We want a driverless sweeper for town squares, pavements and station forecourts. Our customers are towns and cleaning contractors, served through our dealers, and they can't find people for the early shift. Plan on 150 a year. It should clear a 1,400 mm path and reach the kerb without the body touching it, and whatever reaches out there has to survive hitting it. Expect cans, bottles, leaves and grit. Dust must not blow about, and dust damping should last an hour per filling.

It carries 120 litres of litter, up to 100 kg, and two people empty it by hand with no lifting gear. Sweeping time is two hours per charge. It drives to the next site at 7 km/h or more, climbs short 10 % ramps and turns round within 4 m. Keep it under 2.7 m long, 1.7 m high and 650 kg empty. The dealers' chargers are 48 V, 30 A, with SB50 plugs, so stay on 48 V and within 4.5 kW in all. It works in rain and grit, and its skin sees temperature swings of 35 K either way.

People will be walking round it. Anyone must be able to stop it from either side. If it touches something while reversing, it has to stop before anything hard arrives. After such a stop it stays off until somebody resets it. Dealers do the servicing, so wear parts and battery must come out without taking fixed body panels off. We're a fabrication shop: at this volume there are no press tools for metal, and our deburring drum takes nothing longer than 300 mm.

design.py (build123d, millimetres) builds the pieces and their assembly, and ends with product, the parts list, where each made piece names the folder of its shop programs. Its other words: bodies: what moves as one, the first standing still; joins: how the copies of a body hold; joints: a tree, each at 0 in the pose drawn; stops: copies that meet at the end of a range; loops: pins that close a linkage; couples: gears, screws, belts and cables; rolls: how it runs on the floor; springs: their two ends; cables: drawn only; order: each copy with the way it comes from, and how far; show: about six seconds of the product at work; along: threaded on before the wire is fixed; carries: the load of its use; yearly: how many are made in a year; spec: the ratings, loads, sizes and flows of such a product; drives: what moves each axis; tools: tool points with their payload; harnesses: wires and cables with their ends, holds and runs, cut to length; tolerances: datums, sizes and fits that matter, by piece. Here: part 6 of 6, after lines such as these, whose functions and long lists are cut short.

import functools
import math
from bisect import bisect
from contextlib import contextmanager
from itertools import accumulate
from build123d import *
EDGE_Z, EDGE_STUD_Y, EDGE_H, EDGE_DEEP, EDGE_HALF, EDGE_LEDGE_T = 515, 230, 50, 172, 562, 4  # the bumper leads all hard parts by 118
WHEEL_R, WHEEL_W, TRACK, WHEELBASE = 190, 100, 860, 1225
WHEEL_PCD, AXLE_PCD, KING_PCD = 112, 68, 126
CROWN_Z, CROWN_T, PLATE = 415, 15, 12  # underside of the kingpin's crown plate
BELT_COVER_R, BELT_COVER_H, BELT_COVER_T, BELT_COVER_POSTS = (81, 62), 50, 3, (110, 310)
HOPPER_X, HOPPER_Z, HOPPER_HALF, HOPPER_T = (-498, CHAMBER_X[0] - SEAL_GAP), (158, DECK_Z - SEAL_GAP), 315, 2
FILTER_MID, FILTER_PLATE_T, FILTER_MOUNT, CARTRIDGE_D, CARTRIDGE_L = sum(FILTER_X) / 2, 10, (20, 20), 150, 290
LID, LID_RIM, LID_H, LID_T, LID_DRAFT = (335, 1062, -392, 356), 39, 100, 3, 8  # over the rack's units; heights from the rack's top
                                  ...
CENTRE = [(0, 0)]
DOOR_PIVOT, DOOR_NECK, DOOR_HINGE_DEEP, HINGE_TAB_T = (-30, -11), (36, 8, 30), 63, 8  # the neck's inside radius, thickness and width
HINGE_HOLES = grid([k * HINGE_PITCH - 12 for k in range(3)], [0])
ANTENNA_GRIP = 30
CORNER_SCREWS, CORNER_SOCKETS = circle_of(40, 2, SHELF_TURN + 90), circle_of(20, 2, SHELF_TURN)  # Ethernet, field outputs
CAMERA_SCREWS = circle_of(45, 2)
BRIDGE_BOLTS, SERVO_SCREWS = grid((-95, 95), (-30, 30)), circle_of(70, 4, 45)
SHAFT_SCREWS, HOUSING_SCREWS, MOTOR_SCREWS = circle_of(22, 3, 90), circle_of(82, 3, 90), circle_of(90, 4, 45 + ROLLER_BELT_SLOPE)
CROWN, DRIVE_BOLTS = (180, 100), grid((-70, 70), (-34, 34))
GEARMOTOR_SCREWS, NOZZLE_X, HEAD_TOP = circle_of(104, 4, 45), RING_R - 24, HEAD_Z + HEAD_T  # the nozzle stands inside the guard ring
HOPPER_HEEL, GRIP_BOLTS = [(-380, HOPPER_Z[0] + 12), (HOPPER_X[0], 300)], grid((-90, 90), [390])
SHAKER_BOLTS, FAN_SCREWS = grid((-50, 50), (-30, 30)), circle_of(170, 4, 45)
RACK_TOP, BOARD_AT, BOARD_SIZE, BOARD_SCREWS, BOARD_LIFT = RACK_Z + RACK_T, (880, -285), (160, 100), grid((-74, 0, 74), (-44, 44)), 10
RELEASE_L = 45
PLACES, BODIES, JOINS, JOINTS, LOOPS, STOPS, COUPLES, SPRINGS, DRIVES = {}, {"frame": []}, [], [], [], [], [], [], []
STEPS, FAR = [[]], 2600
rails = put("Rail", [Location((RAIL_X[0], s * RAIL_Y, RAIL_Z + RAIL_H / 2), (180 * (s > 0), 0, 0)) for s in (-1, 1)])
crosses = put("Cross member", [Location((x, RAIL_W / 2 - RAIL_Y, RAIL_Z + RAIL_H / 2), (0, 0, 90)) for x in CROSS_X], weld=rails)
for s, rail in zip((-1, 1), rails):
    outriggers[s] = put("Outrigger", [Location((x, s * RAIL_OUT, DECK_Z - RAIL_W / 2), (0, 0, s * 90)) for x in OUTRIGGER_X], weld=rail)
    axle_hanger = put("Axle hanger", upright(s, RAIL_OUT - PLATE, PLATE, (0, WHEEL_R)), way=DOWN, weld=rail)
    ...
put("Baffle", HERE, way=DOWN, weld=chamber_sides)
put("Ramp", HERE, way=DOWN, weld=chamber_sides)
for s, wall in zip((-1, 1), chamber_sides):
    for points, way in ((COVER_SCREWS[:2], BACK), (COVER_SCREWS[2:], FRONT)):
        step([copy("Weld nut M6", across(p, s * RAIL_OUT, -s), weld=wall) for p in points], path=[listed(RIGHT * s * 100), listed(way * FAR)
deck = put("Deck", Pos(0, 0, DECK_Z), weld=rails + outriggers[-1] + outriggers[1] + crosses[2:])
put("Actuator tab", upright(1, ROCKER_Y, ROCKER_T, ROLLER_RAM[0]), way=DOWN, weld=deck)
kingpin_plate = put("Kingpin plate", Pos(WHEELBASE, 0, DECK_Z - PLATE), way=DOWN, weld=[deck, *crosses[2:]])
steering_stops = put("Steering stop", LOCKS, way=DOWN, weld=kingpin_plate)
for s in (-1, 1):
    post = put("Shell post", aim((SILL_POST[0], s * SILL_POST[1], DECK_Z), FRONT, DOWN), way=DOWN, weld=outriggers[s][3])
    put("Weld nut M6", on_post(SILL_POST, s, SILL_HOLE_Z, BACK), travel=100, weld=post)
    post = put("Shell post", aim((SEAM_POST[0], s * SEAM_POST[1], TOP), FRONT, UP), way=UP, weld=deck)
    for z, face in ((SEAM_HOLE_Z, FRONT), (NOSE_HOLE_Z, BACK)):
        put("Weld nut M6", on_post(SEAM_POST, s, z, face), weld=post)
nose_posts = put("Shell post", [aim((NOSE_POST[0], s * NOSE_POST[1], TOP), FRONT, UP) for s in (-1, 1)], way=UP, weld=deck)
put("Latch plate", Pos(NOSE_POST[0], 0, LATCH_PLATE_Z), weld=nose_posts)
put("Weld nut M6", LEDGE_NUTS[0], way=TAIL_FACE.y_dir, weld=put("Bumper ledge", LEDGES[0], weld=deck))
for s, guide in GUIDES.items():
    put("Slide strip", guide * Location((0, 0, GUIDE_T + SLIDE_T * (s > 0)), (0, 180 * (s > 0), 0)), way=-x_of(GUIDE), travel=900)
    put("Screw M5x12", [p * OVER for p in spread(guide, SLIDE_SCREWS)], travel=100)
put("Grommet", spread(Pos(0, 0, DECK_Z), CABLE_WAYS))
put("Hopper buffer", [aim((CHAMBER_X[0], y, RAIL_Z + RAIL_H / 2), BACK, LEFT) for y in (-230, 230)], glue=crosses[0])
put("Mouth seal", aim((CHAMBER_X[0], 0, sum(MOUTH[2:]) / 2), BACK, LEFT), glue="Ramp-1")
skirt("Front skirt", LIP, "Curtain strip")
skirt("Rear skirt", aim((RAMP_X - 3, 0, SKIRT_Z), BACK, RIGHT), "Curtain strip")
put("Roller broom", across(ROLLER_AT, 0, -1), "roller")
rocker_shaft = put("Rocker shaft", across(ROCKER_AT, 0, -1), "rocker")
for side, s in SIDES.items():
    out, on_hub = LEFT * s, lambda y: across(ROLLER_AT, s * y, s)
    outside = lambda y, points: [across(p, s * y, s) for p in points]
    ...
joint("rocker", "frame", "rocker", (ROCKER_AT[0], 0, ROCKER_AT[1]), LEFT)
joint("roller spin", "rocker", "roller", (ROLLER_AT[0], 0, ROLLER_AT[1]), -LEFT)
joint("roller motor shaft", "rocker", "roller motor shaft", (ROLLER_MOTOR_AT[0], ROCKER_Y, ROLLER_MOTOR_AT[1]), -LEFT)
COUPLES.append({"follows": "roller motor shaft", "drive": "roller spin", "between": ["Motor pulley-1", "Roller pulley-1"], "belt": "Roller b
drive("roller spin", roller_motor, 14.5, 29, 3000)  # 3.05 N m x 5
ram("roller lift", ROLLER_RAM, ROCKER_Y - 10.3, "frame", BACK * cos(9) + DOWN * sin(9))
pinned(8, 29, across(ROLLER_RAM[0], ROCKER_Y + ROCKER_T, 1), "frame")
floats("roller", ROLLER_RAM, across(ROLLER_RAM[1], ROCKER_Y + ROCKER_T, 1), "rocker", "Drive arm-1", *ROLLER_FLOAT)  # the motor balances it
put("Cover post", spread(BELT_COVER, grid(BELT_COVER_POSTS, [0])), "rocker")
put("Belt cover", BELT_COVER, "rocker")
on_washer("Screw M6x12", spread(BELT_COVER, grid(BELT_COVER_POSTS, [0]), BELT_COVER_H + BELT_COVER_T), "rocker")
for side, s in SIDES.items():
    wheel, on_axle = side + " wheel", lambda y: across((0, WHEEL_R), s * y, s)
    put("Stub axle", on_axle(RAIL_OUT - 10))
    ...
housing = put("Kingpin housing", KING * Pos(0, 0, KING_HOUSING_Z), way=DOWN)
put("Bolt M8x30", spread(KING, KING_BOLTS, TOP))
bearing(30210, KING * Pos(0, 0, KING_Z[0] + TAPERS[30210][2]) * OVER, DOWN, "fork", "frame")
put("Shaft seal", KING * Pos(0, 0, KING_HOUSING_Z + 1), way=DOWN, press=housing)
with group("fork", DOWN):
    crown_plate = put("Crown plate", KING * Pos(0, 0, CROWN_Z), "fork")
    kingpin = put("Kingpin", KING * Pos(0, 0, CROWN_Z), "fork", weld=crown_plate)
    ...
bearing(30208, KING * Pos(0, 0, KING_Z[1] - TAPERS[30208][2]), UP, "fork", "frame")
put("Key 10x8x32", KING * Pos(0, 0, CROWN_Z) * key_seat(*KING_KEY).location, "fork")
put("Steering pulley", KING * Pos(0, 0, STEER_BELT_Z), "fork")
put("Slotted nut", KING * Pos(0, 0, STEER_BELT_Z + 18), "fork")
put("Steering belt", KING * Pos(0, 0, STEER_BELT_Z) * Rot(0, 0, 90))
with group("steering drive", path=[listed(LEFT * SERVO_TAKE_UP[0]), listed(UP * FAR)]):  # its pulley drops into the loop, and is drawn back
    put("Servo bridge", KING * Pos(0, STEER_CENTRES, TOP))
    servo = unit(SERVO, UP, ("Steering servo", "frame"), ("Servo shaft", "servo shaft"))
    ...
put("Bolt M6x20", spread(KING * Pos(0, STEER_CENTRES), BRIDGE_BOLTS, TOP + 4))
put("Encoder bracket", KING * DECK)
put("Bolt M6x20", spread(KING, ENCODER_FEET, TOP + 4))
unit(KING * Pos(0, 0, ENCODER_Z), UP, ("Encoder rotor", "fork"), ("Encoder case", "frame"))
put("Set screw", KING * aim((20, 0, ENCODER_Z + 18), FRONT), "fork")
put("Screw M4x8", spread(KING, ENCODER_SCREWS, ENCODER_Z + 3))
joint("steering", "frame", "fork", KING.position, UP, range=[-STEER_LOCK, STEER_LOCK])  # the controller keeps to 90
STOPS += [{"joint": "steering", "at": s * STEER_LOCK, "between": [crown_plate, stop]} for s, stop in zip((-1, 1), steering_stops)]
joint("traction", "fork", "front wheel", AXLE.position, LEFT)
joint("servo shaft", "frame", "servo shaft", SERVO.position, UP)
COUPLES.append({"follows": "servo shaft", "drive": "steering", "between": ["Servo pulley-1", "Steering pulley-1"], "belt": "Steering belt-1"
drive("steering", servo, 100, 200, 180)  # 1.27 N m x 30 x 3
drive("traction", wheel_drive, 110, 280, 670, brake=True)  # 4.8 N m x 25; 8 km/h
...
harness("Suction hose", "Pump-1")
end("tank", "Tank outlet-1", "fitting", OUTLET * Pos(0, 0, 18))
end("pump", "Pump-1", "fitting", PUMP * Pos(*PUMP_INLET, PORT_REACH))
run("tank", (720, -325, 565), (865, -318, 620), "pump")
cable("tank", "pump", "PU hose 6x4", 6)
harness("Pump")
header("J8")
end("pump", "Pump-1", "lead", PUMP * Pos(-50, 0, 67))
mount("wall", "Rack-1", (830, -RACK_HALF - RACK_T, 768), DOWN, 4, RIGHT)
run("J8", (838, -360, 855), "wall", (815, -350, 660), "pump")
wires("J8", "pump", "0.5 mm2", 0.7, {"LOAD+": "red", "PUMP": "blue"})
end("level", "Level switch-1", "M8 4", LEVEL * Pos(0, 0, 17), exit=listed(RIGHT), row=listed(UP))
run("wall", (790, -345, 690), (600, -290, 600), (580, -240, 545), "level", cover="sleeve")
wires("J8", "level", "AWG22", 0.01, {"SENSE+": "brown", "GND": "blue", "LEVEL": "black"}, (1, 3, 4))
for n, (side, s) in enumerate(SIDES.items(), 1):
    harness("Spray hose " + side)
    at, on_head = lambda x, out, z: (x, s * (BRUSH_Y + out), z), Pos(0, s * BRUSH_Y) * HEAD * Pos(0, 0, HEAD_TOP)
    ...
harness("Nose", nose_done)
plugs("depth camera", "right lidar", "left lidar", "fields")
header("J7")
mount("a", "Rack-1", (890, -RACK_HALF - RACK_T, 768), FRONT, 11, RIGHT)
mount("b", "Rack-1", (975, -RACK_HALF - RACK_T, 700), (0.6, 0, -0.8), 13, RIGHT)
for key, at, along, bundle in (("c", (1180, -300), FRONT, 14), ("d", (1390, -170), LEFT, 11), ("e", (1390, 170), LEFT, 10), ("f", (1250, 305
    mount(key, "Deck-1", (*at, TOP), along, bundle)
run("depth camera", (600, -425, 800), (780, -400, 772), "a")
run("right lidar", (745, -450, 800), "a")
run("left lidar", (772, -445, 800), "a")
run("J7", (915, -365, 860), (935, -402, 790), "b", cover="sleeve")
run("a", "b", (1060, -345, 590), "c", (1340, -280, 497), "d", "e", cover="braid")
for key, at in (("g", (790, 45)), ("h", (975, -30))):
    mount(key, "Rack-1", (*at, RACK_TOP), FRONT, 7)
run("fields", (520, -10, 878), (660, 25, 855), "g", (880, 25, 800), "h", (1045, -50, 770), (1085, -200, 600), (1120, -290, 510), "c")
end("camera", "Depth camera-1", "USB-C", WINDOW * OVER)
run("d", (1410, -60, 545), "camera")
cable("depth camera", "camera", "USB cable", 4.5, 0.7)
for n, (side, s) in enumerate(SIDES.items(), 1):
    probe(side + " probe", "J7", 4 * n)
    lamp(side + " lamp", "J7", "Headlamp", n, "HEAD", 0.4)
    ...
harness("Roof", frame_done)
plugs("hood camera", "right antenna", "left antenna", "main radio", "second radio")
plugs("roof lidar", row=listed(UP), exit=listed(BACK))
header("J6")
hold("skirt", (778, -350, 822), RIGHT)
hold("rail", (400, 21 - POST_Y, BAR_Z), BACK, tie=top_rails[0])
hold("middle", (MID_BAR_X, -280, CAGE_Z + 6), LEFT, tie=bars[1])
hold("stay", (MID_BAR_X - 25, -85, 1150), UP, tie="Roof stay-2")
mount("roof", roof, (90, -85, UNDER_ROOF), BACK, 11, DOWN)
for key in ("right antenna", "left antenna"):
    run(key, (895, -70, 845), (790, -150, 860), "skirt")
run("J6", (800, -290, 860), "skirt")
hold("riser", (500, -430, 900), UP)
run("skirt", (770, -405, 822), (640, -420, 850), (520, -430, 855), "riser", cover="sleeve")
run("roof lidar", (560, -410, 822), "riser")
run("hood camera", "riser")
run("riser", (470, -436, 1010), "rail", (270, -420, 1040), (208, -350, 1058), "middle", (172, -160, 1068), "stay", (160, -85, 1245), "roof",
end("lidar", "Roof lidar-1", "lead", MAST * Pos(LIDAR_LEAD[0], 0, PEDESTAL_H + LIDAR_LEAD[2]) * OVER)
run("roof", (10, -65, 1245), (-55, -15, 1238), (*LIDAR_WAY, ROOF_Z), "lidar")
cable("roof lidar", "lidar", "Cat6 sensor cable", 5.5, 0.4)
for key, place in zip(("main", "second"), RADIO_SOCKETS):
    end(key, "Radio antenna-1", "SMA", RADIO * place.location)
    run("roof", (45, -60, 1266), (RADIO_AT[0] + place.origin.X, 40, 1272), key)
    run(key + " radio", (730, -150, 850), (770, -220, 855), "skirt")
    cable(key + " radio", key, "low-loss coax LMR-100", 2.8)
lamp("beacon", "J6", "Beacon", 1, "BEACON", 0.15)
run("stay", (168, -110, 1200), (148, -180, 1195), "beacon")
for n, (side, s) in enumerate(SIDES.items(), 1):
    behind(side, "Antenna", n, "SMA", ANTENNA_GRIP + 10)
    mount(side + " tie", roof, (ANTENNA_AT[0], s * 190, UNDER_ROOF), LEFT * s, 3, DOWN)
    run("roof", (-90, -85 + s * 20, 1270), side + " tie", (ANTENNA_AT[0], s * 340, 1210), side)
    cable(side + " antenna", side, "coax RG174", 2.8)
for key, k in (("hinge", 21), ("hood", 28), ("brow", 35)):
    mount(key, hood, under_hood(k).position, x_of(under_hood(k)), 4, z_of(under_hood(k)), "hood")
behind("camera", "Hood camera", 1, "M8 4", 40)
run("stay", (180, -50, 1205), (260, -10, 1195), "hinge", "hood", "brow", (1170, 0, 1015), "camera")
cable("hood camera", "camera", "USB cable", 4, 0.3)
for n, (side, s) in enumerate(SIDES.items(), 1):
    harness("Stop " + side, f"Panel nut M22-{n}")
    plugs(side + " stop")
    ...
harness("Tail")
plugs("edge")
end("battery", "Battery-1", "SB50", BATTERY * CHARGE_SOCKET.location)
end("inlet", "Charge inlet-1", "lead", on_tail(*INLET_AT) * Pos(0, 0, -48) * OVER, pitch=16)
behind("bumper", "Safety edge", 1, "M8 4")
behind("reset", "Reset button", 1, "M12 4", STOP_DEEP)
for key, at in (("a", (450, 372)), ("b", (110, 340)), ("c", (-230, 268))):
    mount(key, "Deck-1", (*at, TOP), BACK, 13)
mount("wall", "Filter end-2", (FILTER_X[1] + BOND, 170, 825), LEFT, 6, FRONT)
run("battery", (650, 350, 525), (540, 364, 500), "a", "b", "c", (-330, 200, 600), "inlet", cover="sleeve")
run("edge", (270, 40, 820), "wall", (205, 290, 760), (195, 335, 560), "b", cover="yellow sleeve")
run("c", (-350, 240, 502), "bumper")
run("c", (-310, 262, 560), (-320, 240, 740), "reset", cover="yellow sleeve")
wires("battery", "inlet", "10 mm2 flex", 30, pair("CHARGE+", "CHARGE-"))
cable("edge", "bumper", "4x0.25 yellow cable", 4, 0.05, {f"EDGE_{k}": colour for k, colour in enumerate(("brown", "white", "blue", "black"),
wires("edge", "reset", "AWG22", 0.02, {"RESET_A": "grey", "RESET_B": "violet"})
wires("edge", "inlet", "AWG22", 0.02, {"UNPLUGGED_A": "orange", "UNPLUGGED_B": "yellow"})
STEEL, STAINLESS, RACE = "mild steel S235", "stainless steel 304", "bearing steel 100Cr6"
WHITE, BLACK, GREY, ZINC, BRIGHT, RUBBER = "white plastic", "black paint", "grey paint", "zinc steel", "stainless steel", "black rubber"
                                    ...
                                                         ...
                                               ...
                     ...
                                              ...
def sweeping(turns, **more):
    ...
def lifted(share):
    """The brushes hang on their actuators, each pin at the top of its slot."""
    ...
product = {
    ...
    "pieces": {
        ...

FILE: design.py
    "Nose bracket": made("nose_bracket", STAINLESS, BRIGHT),
    "Nose stay": made("nose_stay", STAINLESS, BRIGHT),
    "Stub axle": made("stub_axle", "steel C45", ZINC),
    "Wheel hub": made("wheel_hub", "steel C45", ZINC),
    "Hub spacer": made("hub_spacer", STEEL, ZINC),
    "Kingpin housing": made("kingpin_housing", "steel C45", ZINC),
    "Kingpin": made("kingpin", "structural steel S355", BLACK),
    "Crown plate": made("crown_plate", "structural steel S355", BLACK),
    "Servo bridge": made("servo_bridge", STEEL, BLACK),
    "Encoder bracket": made("encoder_bracket", STEEL, ZINC),
    "Front skirt": made("front_skirt", "rubber NR", RUBBER),
    "Rear skirt": made("rear_skirt", "rubber NR", RUBBER),
    "Belt cover": made("belt_cover", "ASA", "black plastic"),
    "Side skirt": made("side_skirt", "rubber NR", RUBBER),
    "Skirt strip": made("skirt_strip", STEEL, BLACK),
    "Curtain strip": made("curtain_strip", STEEL, BLACK),
    "Chamber cover": made("chamber_cover", STEEL, BLACK),
    "Rocker shaft": made("rocker_shaft", "steel C45", ZINC),
    "Rocker bush": made("rocker_bush", "acetal (POM)", "black plastic"),
    "Drive arm": made("drive_arm", STEEL, BLACK),
    "Idler arm": made("idler_arm", STEEL, BLACK),
    "Roller housing": made("roller_housing", "aluminium 6061-T6", "aluminium"),
    "Roller spacer": made("roller_spacer", STEEL, ZINC),
    "Drive hub": made("drive_hub", "steel C45", ZINC),
    "Idler hub": made("idler_hub", "steel C45", ZINC),
    "End washer": made("end_washer", STEEL, ZINC),
    "Knuckle": made("knuckle", STEEL, BLACK),
    "Knuckle cheek": made("knuckle_cheek", STEEL, BLACK),
    "Knuckle wing": made("knuckle_wing", STEEL, BLACK),
    "Swing rest": made("swing_rest", STEEL, BLACK),
    "Brush arm": made("brush_arm", STEEL, BLACK),
    "Arm boss": made("arm_boss", STEEL, BLACK),
    "Actuator lug": made("actuator_lug", STEEL, BLACK),
    "Head plate": made("head_plate", STEEL, BLACK),
    "Head cheek": made("head_cheek", STEEL, BLACK),
    "Cover tab": made("cover_tab", STEEL, BLACK),
    "Guard ring": made("guard_ring", STAINLESS, BRIGHT),
    "Filter side": made("filter_side", STEEL, GREY),
    "Filter end": made("filter_end", STEEL, GREY),
    "Filter rim": made("filter_rim", STEEL, GREY),
    "Filter plate": made("filter_plate", "aluminium 5052-H32", "aluminium"),
    "Service cover": made("service_cover", "aluminium 5052-H32", "aluminium"),
    "Service gasket": made("service_gasket", "foam", RUBBER),
    "Plenum": made("plenum", STEEL, GREY),
    "Plenum end": made("plenum_end", STEEL, GREY),
    "Strap": made("strap", STAINLESS, BRIGHT),
    "Rack": made("rack", "aluminium 5052-H32", "aluminium"),
    "Rack lid": made("rack_lid", "ASA", "black plastic"),
    "Hopper tub": made("hopper_tub", STAINLESS, BRIGHT),
    "Hopper back": made("hopper_back", STAINLESS, BRIGHT),
    "Hopper drain": made("hopper_drain", STAINLESS, BRIGHT),
    "Hopper front": made("hopper_front", STAINLESS, BRIGHT),
    "Hopper runner": made("hopper_runner", STAINLESS, BRIGHT),
    "Castor pad": made("castor_pad", STAINLESS, BRIGHT),
    "Bin floor": made("bin_floor", "aluminium 5052-H32", GREY),
    "Bin side": made("bin_side", "aluminium 5052-H32", GREY),
    "Bin handle": made("bin_handle", "aluminium 6063-T6", GREY),
    "Wheel drive": bought("single-wheel drive unit with flying leads, brushless motor 48 V 1.5 kW, 25:1 gearbox, spring brake, encoder, hub 5 x 112", "cast iron", BLACK, 26000, [{"male": False, "d": 10, "pitch": 1.5, "from": [x, CROWN_Z - WHEEL_R, z], "to": [x, CROWN_Z - WHEEL_R - 20, z]} for x, z in DRIVE_BOLTS]),
    "Drive flange": bought("single-wheel drive unit with flying leads, brushless motor 48 V 1.5 kW, 25:1 gearbox, spring brake, encoder, hub 5 x 112", "steel", BLACK, 2600, tapped(10, circle_of(WHEEL_PCD, 5, 90), 12, 0)),
    "Rim": bought("solid rubber wheel 380 x 100 on steel rim, 5 x 112, 450 kg", "steel", BLACK, 4400),
    "Tyre": bought("solid rubber wheel 380 x 100 on steel rim, 5 x 112, 450 kg", "rubber", RUBBER, 7200),
    "Steering servo": bought("servo motor 48 V 400 W with driver, encoder and 30:1 planetary gearbox", "aluminium", BLACK, 3700, tapped(6, SERVO_SCREWS, 0, -14)),
    "Servo shaft": bought("servo motor 48 V 400 W with driver, encoder and 30:1 planetary gearbox", "steel", "steel", 700, tapped(8, CENTRE, 41.5, 21.5)),
    "Encoder case": bought("absolute encoder 24 V CANopen, hollow shaft 30, with stator coupling", "aluminium", "aluminium", 140),
    "Encoder rotor": bought("absolute encoder 24 V CANopen, hollow shaft 30, with stator coupling", "steel", "steel", 90, [{"male": False, "d": 4, "pitch": 0.7, "from": [20, 0, 18], "to": [15, 0, 18]}]),
    "Steering pulley": bought("timing pulley HTD 8M, 72 teeth, 30 belt, lower flange only, bore 38, keyway", "aluminium", "aluminium", 1900),
    "Servo pulley": bought("timing pulley HTD 8M, 24 teeth, 30 belt, bore 20, keyway", "steel", "steel", 600),
    "Steering belt": bought("timing belt HTD 8M, 30 wide, 800 long", "rubber", RUBBER, 115),
    "Roller pulley": bought("timing pulley HTD 5M, 90 teeth, 25 belt, no flanges, bore 25, keyway", "aluminium", BLACK, 880),
    "Motor pulley": bought("timing pulley HTD 5M, 18 teeth, 25 belt, bore 14, keyway", "steel", "steel", 90),
    "Roller belt": bought("timing belt HTD 5M, 25 wide, 1050 long", "rubber", RUBBER, 100),
    "Roller motor": bought("dc motor 48 V 800 W 2500 rpm", "steel", BLACK, 6500, tapped(6, MOTOR_SCREWS, 0, -14)),
    "Roller motor shaft": bought("dc motor 48 V 800 W 2500 rpm", "steel", "steel", 900, tapped(6, CENTRE, 43.5, 23.5)),
    "Roller broom": bought("roller broom 300 x 680, polypropylene bristles in chevron rows", "PP", "black plastic", 5500),
    "Disc brush": bought("disc brush 500, polypropylene bristles, bore 20 with keyway", "PP", "black plastic", 2200),
    "Brush motor": bought("dc gear motor 48 V 100 W, 30:1 gearbox, 100 rpm", "aluminium", BLACK, 2600, tapped(6, GEARMOTOR_SCREWS, 0, -14)),
    "Brush motor shaft": bought("dc gear motor 48 V 100 W, 30:1 gearbox, 100 rpm", "steel", "steel", 700, tapped(8, CENTRE, 39.5, 19.5)),
    "Actuator case": bought("electric linear actuator 48 V 1 A, 1000 N, 10 mm/s, stroke 50, self-locking, settable end switches", "aluminium", BLACK, 700),
    "Actuator rod": bought("electric linear actuator 48 V 1 A, 1000 N, 10 mm/s, stroke 50, self-locking, settable end switches", "stainless steel", "chrome", 220),
    "Tie rod": bought("turnbuckle tie rod M10 with two 12 mm rod ends and spacers", "steel", ZINC, 330),
    "Arm spring": bought("extension spring 3.2 x 22 with turnbuckle, set to a free length of 156", "spring steel", ZINC, 140),
    "Return spring": bought("extension spring 3.5 x 22, free length 90, initial tension 90 N", "spring steel", "blackened steel", 95),
    "Gas spring tube": bought("gas spring with eyes 6/15, stroke 100, length 265, 400 N", "steel", BLACK, 65),
    "Gas spring rod": bought("gas spring with eyes 6/15, stroke 100, length 265, 400 N", "steel", "chrome", 38),
    "Fan case": bought("radial fan with dc motor 48 V 500 W 2800 rpm, 15 m3/min", "aluminium", "aluminium", 6000, tapped(6, FAN_SCREWS, 0, 8)),
    "Fan impeller": bought("radial fan with dc motor 48 V 500 W 2800 rpm, 15 m3/min", "aluminium", "aluminium", 1500),
    "Shaker case": bought("vibration motor 48 V 100 W 3000 rpm", "aluminium", "aluminium", 1900),
    "Shaker rotor": bought("vibration motor 48 V 100 W 3000 rpm", "steel", "steel", 600),
    "Filter cartridge": bought("pleated polyester filter cartridge 150 x 290, 1.2 m2, with gasket and captive M8 wing bolt", "PET", WHITE, 700, tapped(8, CENTRE, 0, FILTER_PLATE_T, True)),
    "Battery": bought("lithium iron phosphate battery 48 V 100 Ah with protection circuit, thermistor, management system with shunt and CAN, SB175 socket fused 125 A and SB50 charging socket fused 40 A", "steel", "dark grey paint", 48000),
    "Charge inlet": bought("panel charging inlet SB50, 48 V 50 A, with plug-present switch (1 NC), rubber cap and leads", "PC", "black plastic", 110),
    "Tank cap": bought("vented rubber tank plug 40", "rubber EPDM", RUBBER, 40),
    "Tank outlet": bought("spin-weld tank outlet 12 with strainer and 6 mm hose fitting", "HDPE", "black plastic", 8),
    "Drain": bought("spin-weld drain spigot 20", "HDPE", "black plastic", 8),
    "Drain cap": bought("rubber cap for a 20 spigot", "rubber EPDM", RUBBER, 7),
    "Level switch": bought("optical level switch 24 V in a spin-weld boss 12, open collector, M8 socket", "HDPE", "black plastic", 10),
    "Pump": bought("diaphragm water pump 24 V 15 W, 1 l/min, 3 bar bypass, two outlets", "PA6", "black plastic", 700),
    "Spray nozzle": bought("deflector flat spray nozzle M10, orifice 0.5, with strainer, 0.3 bar anti-drip valve and 6 mm hose fitting", "stainless steel", BRIGHT, 30, tapped(10, CENTRE, 0, -8, True)),
    "Hopper grip": bought("bow handle 180, M8 inserts", "PA6", "black plastic", 130, tapped(8, [(y, 0) for y, _ in GRIP_BOLTS], 0, 14)),
    "Latch body": bought("spring-loaded slam latch, ramped bolt 14 x 12, with thumb tab and cable eye", "stainless steel", BRIGHT, 110),
    "Latch bolt": bought("spring-loaded slam latch, ramped bolt 14 x 12, with thumb tab and cable eye", "stainless steel", BRIGHT, 70),
    "Release sleeve": bought("spring-return pull knob M10 with 1 m Bowden cable", "steel", ZINC, 30, tapped(10, CENTRE, 0, -RELEASE_L, True)),
    "Release knob": bought("spring-return pull knob M10 with 1 m Bowden cable", "PA6", "black plastic", 18),
    "Swivel castor": bought("bin castor, swivelling, 100 high, rubber wheel 75, 60 kg", "steel", ZINC, 190),
    "Swivel castor fork": bought("bin castor, swivelling, 100 high, rubber wheel 75, 60 kg", "steel", ZINC, 150),
    "Swivel castor wheel": bought("bin castor, swivelling, 100 high, rubber wheel 75, 60 kg", "rubber", RUBBER, 92),
    "Fixed castor": bought("bin castor, rigid, 100 high, rubber wheel 75, 60 kg", "steel", ZINC, 203),
    "Fixed castor wheel": bought("bin castor, rigid, 100 high, rubber wheel 75, 60 kg", "rubber", RUBBER, 92),
    "Deck seal": bought("edge trim seal for 2 sheet with hollow top bulb 14 high and adhesive in its channel, 2.8 m", "rubber EPDM", RUBBER, 220),
    "Mouth seal": bought("self-adhesive lip seal 16 x 14, 1.4 m", "rubber EPDM", RUBBER, 55),
    "Filter seal": bought("self-adhesive lip seal 16 x 24, 1.6 m", "rubber EPDM", RUBBER, 85),
    "Roof seal": bought("self-adhesive EPDM sponge strip 40 x 4, 1.2 m", "foam", RUBBER, 28),
    "Eave seal": bought("self-adhesive EPDM sponge strip 24 x 12, 1.7 m", "foam", RUBBER, 70),
    "Nose seal": bought("self-adhesive EPDM sponge strip 12 x 12, 0.35 m", "foam", RUBBER, 8),
    "Brow seal": bought("self-adhesive EPDM sponge strip 5 x 4, 1.3 m", "foam", RUBBER, 4),
    "Door seal right": bought("self-adhesive EPDM sponge strip 10 x 4, 2.3 m", "foam", RUBBER, 14),
    "Door seal left": bought("self-adhesive EPDM sponge strip 10 x 4, 2.3 m", "foam", RUBBER, 14),
    "Hood tape": bought("acrylic foam bonding tape 60 x 60 x 3", "foam", "grey plastic", 8),
    "Door tape": bought("acrylic foam bonding tape 15 x 540 x 3", "foam", "grey plastic", 18),
    "Hopper buffer": bought("self-adhesive rubber pad 40 x 40 x 10", "rubber", RUBBER, 19),
    "Swing buffer": bought("rubber stop buffer 40 x 20 with M8 stud, 70 Shore A", "rubber", RUBBER, 55, tapped(8, CENTRE, 0, -20, True)),
    "Filter mount": bought("rubber mount 20 x 20 with two M6 studs, 40 Shore A", "rubber NR", RUBBER, 20, tapped(6, CENTRE, 0, -10, True) + tapped(6, CENTRE, FILTER_MOUNT[1], FILTER_MOUNT[1] + 14, True)),
    "Hinge base": bought("concealed gooseneck torque hinge 2.5 N m for bonding, 90 degree stop", "stainless steel", BRIGHT, 65),
    "Hinge neck": bought("concealed gooseneck torque hinge 2.5 N m for bonding, 90 degree stop", "stainless steel", BRIGHT, 150),
    "Door hinge base": bought("heavy concealed gooseneck torque hinge 12 N m, neck 30 x 8 for welding, 90 degree stop", "stainless steel", BRIGHT, 275, tapped(6, HINGE_HOLES[:2], -DOOR_HINGE_DEEP, 6.5 - DOOR_HINGE_DEEP)),
    "Door hinge neck": bought("heavy concealed gooseneck torque hinge 12 N m, neck 30 x 8 for welding, 90 degree stop", STAINLESS, BRIGHT, 270),
    "Door lock": bought("quarter-turn cabinet lock M16 with long plate", "zinc", "chrome", 130, stud_thread(16)),
    "Door lock plug": bought("quarter-turn cabinet lock M16 with long plate", "zinc", "chrome", 12, tapped(4, CENTRE, -19, -10)),
    "Hatch lock": bought("quarter-turn lock M16", "zinc", "chrome", 28, stud_thread(16)),
    "Hatch lock plug": bought("quarter-turn lock M16", "zinc", "chrome", 12, tapped(4, CENTRE, -19, -10)),
    "Lock cam": bought("straight cam 59 for quarter-turn locks", "steel", ZINC, 24),
    "Grommet": bought("rubber grommet 32 for a 40 hole in 5 plate", "rubber", RUBBER, 9),
    "Small grommet": bought("rubber grommet 7 for a 12 hole in 2 sheet", "rubber", RUBBER, 1),
    "Bracket grommet": bought("rubber grommet 8 for a 12 hole in 3 sheet", "rubber EPDM", RUBBER, 1),
    "Tie mount": bought("cable tie mount 30 x 20, for an M4 screw or bonding", "PA6", "black plastic", 2),
    "Cable bush": bought("plastic cable guide bush 18 x 22 x 14", "PA6", "black plastic", 2),
    "Shaft seal": bought("shaft seal 65 x 90 x 10 NBR", "rubber NBR", RUBBER, 50),
    "Roof lidar": bought("16-line lidar 24 V 9 W, Ethernet", "aluminium", "aluminium", 780, tapped(6, CENTRE, 0, 8)),
    "Roof lidar window": bought("16-line lidar 24 V 9 W, Ethernet", "PC", "#10202e plastic", 50),
    "Corner lidar": bought("2D safety lidar 3 W, 24 V over Ethernet, two protective-field outputs", "aluminium", BLACK, 150, tapped(3, CORNER_SCREWS, 0, 8)),
    "Corner lidar window": bought("2D safety lidar 3 W, 24 V over Ethernet, two protective-field outputs", "PC", "#14305a plastic", 15),
    "Antenna": bought("GNSS survey antenna 160 with M16 stud", "ASA", WHITE, 400, stud_thread(ANTENNA_GRIP + 10)),
    "Radio antenna": bought("self-adhesive 5G 2 x 2 MIMO antenna 100, 600 to 6000 MHz, no ground plane needed, two SMA sockets", "ABS", "black plastic", 90),
    "Beacon": bought("amber LED beacon 24 V 3 W", "PC", WHITE, 50, stud_thread(16)),
    "Beacon lens": bought("amber LED beacon 24 V 3 W", "PC", "#f08a1c plastic", 50),
    "Headlamp": bought("LED headlamp 24 V 9 W, 80 round", "aluminium", "chrome", 200, stud_thread(16)),
    "Headlamp lens": bought("LED headlamp 24 V 9 W, 80 round", "PC", "clear", 30),
    "Tail lamp": bought("LED tail lamp 24 V 2 W, 96 round", "PC", WHITE, 90, stud_thread(16)),
    "Tail lamp lens": bought("LED tail lamp 24 V 2 W, 96 round", "PC", "#c0281e plastic", 40),
    "Ultrasonic probe": bought("twin ultrasonic probe 24 V, open-collector echo", "PC", "black plastic", 30, stud_thread(16)),
    "Beeper": bought("warning beeper 24 V 1 W, 90 dB, with M16 stud", "ABS", "black plastic", 25, stud_thread(16)),

    "Safety edge": bought("pressure-sensitive foam safety bumper 50 x 172 x 1124 on its rail, contoured back, square ends, two channels, trips in 10, overtravel 105", "foam", RUBBER, 1850, [{**stud_thread(16)[0], "from": [x, 0, 0], "to": [x, 0, -16]} for x in (0, 2 * EDGE_STUD_Y)]),
    "Hood camera": bought("USB camera in M16 barrel, 5 V", "aluminium", BLACK, 30, stud_thread(40)),
    "Depth camera": bought("USB stereo depth camera 5 V", "aluminium", "aluminium", 75, tapped(3, CAMERA_SCREWS, 0, 6)),
    "Stop button": bought("compact emergency stop button 22 mm, 2 NC, with M12 socket", "PA6", "black plastic", 42, stud_thread(14, 22)),
    "Stop button head": bought("compact emergency stop button 22 mm, 2 NC, with M12 socket", "PA6", "red plastic", 14),
    "Reset button": bought("compact spring-return push button 22 mm, 1 NO, with M12 socket", "PA6", "black plastic", 42, stud_thread(14, 22)),
    "Reset button head": bought("compact spring-return push button 22 mm, 1 NO, with M12 socket", "PA6", "blue plastic", 5),
    "Isolator": bought("battery isolator switch 48 V 200 A, quarter turn with detents", "PA6", "black plastic", 285, terminals("Isolator")),
    "Isolator key": bought("battery isolator switch 48 V 200 A, quarter turn with detents", "PA6", "red plastic", 15),
    "Contactor": bought("contactor 48 V 150 A with precharge, 24 V coil, mirror contact and 10 A fused tap on the line side", "PA6", "black plastic", 450, terminals("Contactor")),
    "Fuse block": bought("fuse block 48 V with negative bar, fuses 60 A, 60 A, 15 A", "PA6", "black plastic", 550, terminals("Fuse block")),
    "Sweep driver": bought("eight-channel dc motor driver 48 V 60 A, current-limited, CAN, hard-wired enable", "aluminium", "aluminium", 1300, terminals("Sweep driver")),
    "Traction controller": bought("brushless traction controller 48 V 120 A peak with brake output, two-channel safe torque off, CAN", "aluminium", "dark grey paint", 1800, terminals("Traction controller")),
    "Converter": bought("dc converter 48 V to 24 V 360 W, common negative, five outlets fused 7.5 A", "aluminium", "aluminium", 650),
    "Safety relay": bought("configurable safety relay 24 V, five two-channel inputs, interlock, watchdog and monitored manual reset inputs, four outputs and feedback loop", "PA6", "yellow plastic", 220),
    "Computer": bought("fanless edge computer 24 V 60 W, CAN, USB, Ethernet", "aluminium", BLACK, 2200),
    "Network unit": bought("5G router with Ethernet switch and sensor supply, 24 V 35 W", "aluminium", "blue paint", 550),
    "Satellite receiver": bought("dual-antenna RTK receiver with inertial unit, 24 V 4 W, CAN", "aluminium", "aluminium", 250),
    "Bearing 6206 outer ring": bought("ball bearing 6206-2RS, 30 x 62 x 16", RACE, "steel", 110),
    "Bearing 6206 inner ring": bought("ball bearing 6206-2RS, 30 x 62 x 16", RACE, "steel", 90),
    "Bearing 6205 outer ring": bought("ball bearing 6205-2RS, 25 x 52 x 15", RACE, "steel", 72),
    "Bearing 6205 inner ring": bought("ball bearing 6205-2RS, 25 x 52 x 15", RACE, "steel", 58),
    "Bearing 30208 outer ring": bought("taper roller bearing 30208, 40 x 80 x 19.75", RACE, "steel", 139),
    "Bearing 30208 inner ring": bought("taper roller bearing 30208, 40 x 80 x 19.75", RACE, "steel", 281),
    "Bearing 30210 outer ring": bought("taper roller bearing 30210, 50 x 90 x 21.75", RACE, "steel", 175),
    "Bearing 30210 inner ring": bought("taper roller bearing 30210, 50 x 90 x 21.75", RACE, "steel", 365),
    "Slotted nut": bought("lock nut KM7, M35 x 1.5, with locking insert", "steel", "steel", 55, stud_thread(-8, 35, False)),
    "Key 10x8x32": bought("parallel key DIN 6885 A 10 x 8 x 32", "steel", "steel", 19),
    "Key 8x7x25": bought("parallel key DIN 6885 A 8 x 7 x 25", "steel", "steel", 10),
    "Bush 16": bought("flanged plastic bush 16 x 18 x 17", "PA6", "grey plastic", 3),
    "Bush 12": bought("flanged bronze-backed PTFE bush 12 x 14 x 17, 250 MPa static", "phosphor bronze", "bronze", 7),
    "Shoulder screw 10x16": bought("shoulder screw ISO 7379, 10 x 16, M8", "steel", ZINC, 24, tapped(8, CENTRE, 0, -12, True)),
    "Shoulder screw 10x40": bought("shoulder screw ISO 7379, 10 x 40, M8", "steel", ZINC, 39, tapped(8, CENTRE, 0, -12, True)),
    "Panel nut M16": bought("panel nut M16 x 1.5", "brass", "nickel", 5, stud_thread(-4, 16, False)),
    "Panel nut M22": bought("panel nut M22 x 1.5", "PA6", "grey plastic", 3, stud_thread(-6, 22, False)),
    "Cover screw": bought("hexagon screw M5 x 10 with captive large washer, ISO 10644", "stainless steel", BRIGHT, 4, tapped(5, CENTRE, 0, -8.8, True)),
    "Washer M6": bought("thick washer DIN 7349, 6.4 x 17 x 3", "stainless steel", BRIGHT, 5),
    "Spacer 10": bought("flanged grommet spacer 6.2 x 8 x 10, flange 17 x 3", "stainless steel", BRIGHT, 6),
    "Spacer 15": bought("flanged grommet spacer 6.2 x 8 x 15, flange 17 x 3", "stainless steel", BRIGHT, 7),
    "Weld nut M5": bought("hexagon weld nut DIN 929 M5 A2", STAINLESS, BRIGHT, 2, tapped(5, CENTRE, 0, 4)),
    "Weld nut M6": bought("hexagon weld nut DIN 929 M6", STEEL, BLACK, 3, tapped(6, CENTRE, 0, 5)),
    "Cover post": bought("hexagon standoff M6 x 50, male and female", "steel", ZINC, 32, tapped(6, CENTRE, 0, -8, True) + tapped(6, CENTRE, BELT_COVER_H, BELT_COVER_H - 9)),
    "Lid post": bought("hexagon standoff M6 x 100, male and female", "steel", ZINC, 68, tapped(6, CENTRE, 0, -8, True) + tapped(6, CENTRE, LID_H, LID_H - 9)),
    "Standoff": bought("hexagon standoff M3 x 10, male and female", "brass", "nickel", 2, tapped(3, CENTRE, 0, -6, True) + tapped(3, CENTRE, BOARD_LIFT, 3)),
    "Bolt M10x20": {"bought": "ISO4017 M10x20"},
    "Bolt M10x30": {"bought": "ISO4017 M10x30"},
    "Bolt M5x12": {"bought": "ISO4017 M5x12"},
    "Bolt M5x8": {"bought": "ISO4017 M5x8"},
    "Bolt M6x20": {"bought": "ISO4017 M6x20"},
    "Bolt M6x45": {"bought": "ISO4017 M6x45"},
    "Bolt M6x55": {"bought": "ISO4017 M6x55"},
    "Bolt M8x12": {"bought": "ISO4017 M8x12"},
    "Bolt M8x16": {"bought": "ISO4017 M8x16"},
    "Bolt M8x30": {"bought": "ISO4017 M8x30"},
    "Dowel 5x16": {"bought": "ISO2338 5x16"},
    "E-clip 12": {"bought": "DIN6799 12"},
    "E-clip 6": {"bought": "DIN6799 6"},
    "E-clip 9": {"bought": "DIN6799 9"},
    "Lock nut M20": {"bought": "ISO10511 M20x1.5"},
    "Lock nut M5": {"bought": "ISO7040 M5"},
    "Lock nut M6": {"bought": "ISO7040 M6"},
    "Nut M6": {"bought": "ISO4032 M6"},
    "Nut M10": {"bought": "ISO4032 M10"},
    "Pin 12x62": bought("grooved clevis pin 12, grip 62, hardened", "steel", ZINC, 64),
    "Pin 16x167": bought("grooved clevis pin 16, grip 167, hardened", "steel", ZINC, 281),
    "Pin 8x13": bought("grooved clevis pin 8, grip 13, hardened", "steel", ZINC, 9),
    "Pin 8x19": bought("grooved clevis pin 8, grip 19, hardened", "steel", ZINC, 12),
    "Pin 8x29": bought("grooved clevis pin 8, grip 29, hardened", "steel", ZINC, 15),
    "Pin 8x62": bought("grooved clevis pin 8, grip 62, hardened", "steel", ZINC, 29),
    "Screw M3x8": {"bought": "ISO7380 M3x8"},
    "Screw M4x6": {"bought": "ISO7380 M4x6"},
    "Screw M4x8": {"bought": "ISO7380 M4x8"},
    "Screw M5x10": {"bought": "ISO7380 M5x10"},
    "Screw M5x12": {"bought": "ISO7380 M5x12"},
    "Screw M5x16": {"bought": "ISO7380 M5x16"},
    "Screw M5x25": {"bought": "ISO7380 M5x25"},
    "Screw M6x10": {"bought": "ISO7380 M6x10"},
    "Screw M6x12": {"bought": "ISO7380 M6x12"},
    "Screw M6x16": {"bought": "ISO7380 M6x16"},
    "Screw M8x10": {"bought": "ISO7380 M8x10"},
    "Screw M8x20": {"bought": "ISO7380 M8x20"},
    "Set screw": {"bought": "ISO4026 M4x5"},
    "Washer M20": {"bought": "ISO7089 M20"},
    },
    "bodies": BODIES, "joins": JOINS, "joints": JOINTS, "loops": LOOPS, "stops": STOPS, "couples": COUPLES, "springs": SPRINGS, "drives": DRIVES,
    "rolls": {"along": [1, 0, 0], "wheels": [["right wheel", "Tyre-1"], ["left wheel", "Tyre-2"], ["traction", "Tyre-3"]], "driven_by": "traction"},
    "tools": [{"on": "Hopper tub-1", "at": [-50, 0, HOPPER_Z[0] + HOPPER_T], "payload_kg": 100}],
    "carries": [{"on": ["Hopper tub-1"], "newtons": 1000}],
    "tolerances": {"together": [["Idler arm", "Rocker shaft"], ["Drive arm", "Rocker shaft"]]},  # the dowel holes are reamed through arms and shaft, bolted up as a set
    "cables": [BOWDEN],
    "harnesses": HARNESSES,
    "order": STEPS[0],
    "show": [
        {"move": lifted(1), "seconds": 0.8},
        {"move": {"steering": 90}, "seconds": 0.7},
        {"move": {"steering": -45}, "seconds": 0.8},
        {"move": {"steering": 0, **lifted(0)}, "seconds": 0.8},
        {"move": sweeping(4, traction=300), "seconds": 3.5, "steady": True},
    ],
    "spec": {"grams": 500000, "volts": 48, "watts": 4500},
}
